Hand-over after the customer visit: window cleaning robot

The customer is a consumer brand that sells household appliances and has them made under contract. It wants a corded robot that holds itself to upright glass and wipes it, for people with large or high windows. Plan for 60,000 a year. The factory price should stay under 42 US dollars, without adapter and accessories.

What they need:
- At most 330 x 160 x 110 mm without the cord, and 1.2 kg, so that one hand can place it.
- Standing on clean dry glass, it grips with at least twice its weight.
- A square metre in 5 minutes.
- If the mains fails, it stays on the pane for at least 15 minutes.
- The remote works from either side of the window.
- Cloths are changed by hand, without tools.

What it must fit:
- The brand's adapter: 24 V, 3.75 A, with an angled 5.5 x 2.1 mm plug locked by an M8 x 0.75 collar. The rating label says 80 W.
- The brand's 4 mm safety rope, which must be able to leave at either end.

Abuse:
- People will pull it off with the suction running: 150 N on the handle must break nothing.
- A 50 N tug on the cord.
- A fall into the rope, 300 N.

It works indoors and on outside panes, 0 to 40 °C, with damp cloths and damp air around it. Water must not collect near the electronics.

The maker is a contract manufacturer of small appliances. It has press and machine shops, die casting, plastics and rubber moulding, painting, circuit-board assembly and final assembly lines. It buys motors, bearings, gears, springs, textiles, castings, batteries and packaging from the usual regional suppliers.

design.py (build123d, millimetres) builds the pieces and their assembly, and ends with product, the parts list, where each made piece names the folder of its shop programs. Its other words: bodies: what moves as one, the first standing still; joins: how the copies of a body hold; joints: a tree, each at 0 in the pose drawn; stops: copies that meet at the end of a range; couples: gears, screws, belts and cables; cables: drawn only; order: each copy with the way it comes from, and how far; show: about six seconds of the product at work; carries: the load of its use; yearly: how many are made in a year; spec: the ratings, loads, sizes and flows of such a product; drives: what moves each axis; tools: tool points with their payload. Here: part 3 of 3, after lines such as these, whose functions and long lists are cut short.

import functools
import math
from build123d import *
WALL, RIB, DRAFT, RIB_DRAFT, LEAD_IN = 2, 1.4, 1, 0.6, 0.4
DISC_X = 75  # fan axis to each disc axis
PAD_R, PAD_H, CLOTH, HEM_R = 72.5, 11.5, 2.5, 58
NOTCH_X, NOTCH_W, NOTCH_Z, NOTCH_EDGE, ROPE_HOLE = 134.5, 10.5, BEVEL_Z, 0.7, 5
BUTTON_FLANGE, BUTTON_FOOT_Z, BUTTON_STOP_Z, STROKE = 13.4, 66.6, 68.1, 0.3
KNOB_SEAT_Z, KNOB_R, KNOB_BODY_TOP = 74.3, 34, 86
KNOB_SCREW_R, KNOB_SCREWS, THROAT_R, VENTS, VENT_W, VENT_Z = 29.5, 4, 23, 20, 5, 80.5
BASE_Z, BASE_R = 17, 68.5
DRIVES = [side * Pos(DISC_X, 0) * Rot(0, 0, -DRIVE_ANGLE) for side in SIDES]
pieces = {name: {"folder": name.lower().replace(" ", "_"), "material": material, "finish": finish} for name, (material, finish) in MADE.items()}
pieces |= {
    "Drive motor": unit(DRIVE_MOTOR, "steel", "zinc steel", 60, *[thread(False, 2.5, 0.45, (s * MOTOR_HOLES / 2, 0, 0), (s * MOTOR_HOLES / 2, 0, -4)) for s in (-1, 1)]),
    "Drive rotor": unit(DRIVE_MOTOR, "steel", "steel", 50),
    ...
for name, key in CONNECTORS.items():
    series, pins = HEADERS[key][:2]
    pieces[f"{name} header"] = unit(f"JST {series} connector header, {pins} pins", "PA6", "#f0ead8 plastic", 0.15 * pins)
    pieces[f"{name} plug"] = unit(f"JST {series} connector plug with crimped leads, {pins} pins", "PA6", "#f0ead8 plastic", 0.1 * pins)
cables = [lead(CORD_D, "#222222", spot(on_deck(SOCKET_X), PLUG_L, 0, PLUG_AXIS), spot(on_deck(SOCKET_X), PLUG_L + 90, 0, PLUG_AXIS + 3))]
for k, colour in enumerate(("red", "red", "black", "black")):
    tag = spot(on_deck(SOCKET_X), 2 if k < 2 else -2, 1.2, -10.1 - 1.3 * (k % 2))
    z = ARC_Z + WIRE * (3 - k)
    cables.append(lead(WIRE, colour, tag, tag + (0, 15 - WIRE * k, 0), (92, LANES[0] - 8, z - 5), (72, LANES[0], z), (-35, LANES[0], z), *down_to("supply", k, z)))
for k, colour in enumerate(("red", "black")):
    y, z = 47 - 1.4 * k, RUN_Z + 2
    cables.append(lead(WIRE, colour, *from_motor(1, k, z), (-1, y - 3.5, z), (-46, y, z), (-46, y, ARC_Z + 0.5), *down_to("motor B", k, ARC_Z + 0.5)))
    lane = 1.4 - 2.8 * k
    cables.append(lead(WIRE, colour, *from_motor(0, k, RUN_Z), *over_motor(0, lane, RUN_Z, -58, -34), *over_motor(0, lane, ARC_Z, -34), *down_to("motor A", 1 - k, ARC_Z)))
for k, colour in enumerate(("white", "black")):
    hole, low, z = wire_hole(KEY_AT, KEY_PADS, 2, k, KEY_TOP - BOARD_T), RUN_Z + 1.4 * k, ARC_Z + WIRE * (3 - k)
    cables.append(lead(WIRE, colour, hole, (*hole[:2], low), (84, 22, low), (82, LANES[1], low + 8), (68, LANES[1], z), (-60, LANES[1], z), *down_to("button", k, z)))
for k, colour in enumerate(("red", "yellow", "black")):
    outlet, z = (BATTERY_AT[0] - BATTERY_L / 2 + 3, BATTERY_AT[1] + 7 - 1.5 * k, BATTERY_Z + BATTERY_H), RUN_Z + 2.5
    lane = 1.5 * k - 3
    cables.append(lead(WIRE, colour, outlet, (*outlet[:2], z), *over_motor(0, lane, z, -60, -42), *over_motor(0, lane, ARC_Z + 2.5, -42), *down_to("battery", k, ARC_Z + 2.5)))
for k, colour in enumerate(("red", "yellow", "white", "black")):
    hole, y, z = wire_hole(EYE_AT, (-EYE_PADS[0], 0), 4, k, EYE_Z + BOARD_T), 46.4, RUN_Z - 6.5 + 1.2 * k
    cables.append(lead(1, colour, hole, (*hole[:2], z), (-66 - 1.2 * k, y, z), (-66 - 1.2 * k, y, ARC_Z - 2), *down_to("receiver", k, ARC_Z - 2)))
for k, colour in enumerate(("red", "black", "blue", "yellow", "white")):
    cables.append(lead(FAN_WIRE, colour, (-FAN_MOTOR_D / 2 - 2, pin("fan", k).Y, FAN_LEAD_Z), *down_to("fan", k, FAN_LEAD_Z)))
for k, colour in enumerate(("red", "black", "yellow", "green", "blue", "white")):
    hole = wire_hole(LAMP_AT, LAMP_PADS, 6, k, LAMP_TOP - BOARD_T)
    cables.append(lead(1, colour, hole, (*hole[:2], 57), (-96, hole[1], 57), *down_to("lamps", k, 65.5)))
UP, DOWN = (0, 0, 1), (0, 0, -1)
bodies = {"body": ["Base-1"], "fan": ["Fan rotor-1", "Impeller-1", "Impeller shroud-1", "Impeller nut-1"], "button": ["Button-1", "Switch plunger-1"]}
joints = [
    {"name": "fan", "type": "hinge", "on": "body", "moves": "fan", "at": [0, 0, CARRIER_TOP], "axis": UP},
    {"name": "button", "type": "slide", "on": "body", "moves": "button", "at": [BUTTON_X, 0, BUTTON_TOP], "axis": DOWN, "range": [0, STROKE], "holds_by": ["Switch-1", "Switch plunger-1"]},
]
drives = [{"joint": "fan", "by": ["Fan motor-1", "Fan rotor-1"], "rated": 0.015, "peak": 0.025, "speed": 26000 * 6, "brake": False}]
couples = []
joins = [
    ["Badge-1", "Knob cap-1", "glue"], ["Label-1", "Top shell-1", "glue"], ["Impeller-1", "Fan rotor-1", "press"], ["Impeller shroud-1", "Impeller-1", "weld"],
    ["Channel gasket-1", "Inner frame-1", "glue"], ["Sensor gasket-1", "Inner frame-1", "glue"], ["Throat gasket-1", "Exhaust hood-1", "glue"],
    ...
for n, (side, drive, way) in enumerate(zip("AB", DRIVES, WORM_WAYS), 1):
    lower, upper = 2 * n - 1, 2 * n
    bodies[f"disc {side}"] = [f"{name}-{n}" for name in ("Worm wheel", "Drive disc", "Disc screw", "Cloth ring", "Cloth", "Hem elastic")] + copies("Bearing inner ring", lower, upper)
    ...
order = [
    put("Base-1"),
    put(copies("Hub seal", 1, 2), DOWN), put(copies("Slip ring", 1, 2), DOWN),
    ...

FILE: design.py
product = {
    "name": "Twin-disc window cleaning robot",
    "yearly": 60000,
    "pieces": pieces,
    "bodies": bodies,
    "joins": joins,
    "joints": joints,
    "stops": [{"joint": "button", "at": at, "between": ["Switch plunger-1", "Switch-1"]} for at in (0, STROKE)],
    "couples": couples,
    "drives": drives,
    "tools": [{"on": f"Cloth-{n}", "at": list(drive.position), "payload_kg": 0} for n, drive in enumerate(DRIVES, 1)],
    # Rails and leads, all through the main board:
    # 24 V 3.75 A from the outside adapter: cord, socket, supply plug (two XH pins a pole), 5 A fuse. Fan 2.1 A, drives 1.2 A and logic 0.03 A make 3.33 A at most, 2.9 A in wiping.
    # Drive rail, 24 V, 2 A fuse, switched off by the controller and by the button: two DRV8870 bridges, limited to 0.6 A, each to its motor by an XH 2 lead.
    # Bus, 24 V 2.1 A or the battery's 14.8 V through diodes, 2.9 A when it is nearly empty: the fan's own driver by the XH 5 lead (plus, minus, speed, tacho, run).
    # Battery, 14.8 V 750 mAh: its own protection and balancing board, XH 3 lead (plus, thermistor, minus), 5 A fuse. A transistor joins it to the bus only from the start
    # of the fan until the button switches the robot off. An LTC4079 charges it with 0.15 A to 16.7 V, and rests while the drive rail is on.
    # Logic, 3.3 V 0.2 A from the bus: controller, inertial and pressure sensors on the board; lamps and upper receiver by the PH 6 lead,
    # lower receiver and buzzer by the PH 4 lead, button by the PH 2 lead. There are no brakes and no encoders.
    "cables": cables,
    "order": order,
    "show": [
        {"move": {"button": STROKE}, "seconds": 0.3},
        {"move": {"button": 0, "fan": 1080}, "seconds": 0.7},
        {"move": {"fan": 3240, "disc A": -30, "disc B": -360}, "seconds": 1.3, "steady": True},
        {"move": {"fan": 5400, "disc A": 330, "disc B": -330}, "seconds": 1.3, "steady": True},
        {"move": {"fan": 7560, "disc A": 300, "disc B": -690}, "seconds": 1.3, "steady": True},
        {"move": {"fan": 9720, "disc A": 660, "disc B": -660}, "seconds": 1.3, "steady": True},
    ],
    "carries": [{"on": ["Knob cap-1"], "newtons": 30}],
    "spec": {
        "grams": 1120, "size": [295, 145, 100], "volts": 24, "watts": 80,
        "loads": [
            {"on": "Knob cap-1", "newtons": 150, "way": UP},  # pulled off the pane with the fan running
            {"on": "Power plug-1", "newtons": 50, "way": [1, 0, 0]},  # a tug on the cord
            # A fall into the safety rope, half at each end of its hole
            *[{"on": copy, "newtons": 150, "way": [-1, 0, 0], "at": [-NOTCH_X - ROPE_HOLE / 2, 0, z]} for copy, z in (("Top shell-1", NOTCH_Z - WALL / 2), ("Base-1", BASE_Z + WALL / 2))],
        ],
        # The air comes in through the cloth, and the pressure is a vacuum as far as the impeller
        "flows": [{"of": "air", "bar": 0.028, "in": [x, 25, CLOTH + 1], "out": [KNOB_R - WALL / 2, 0, VENT_Z + 1], "bore": 4} for x in (-DISC_X, DISC_X)],
    },
}
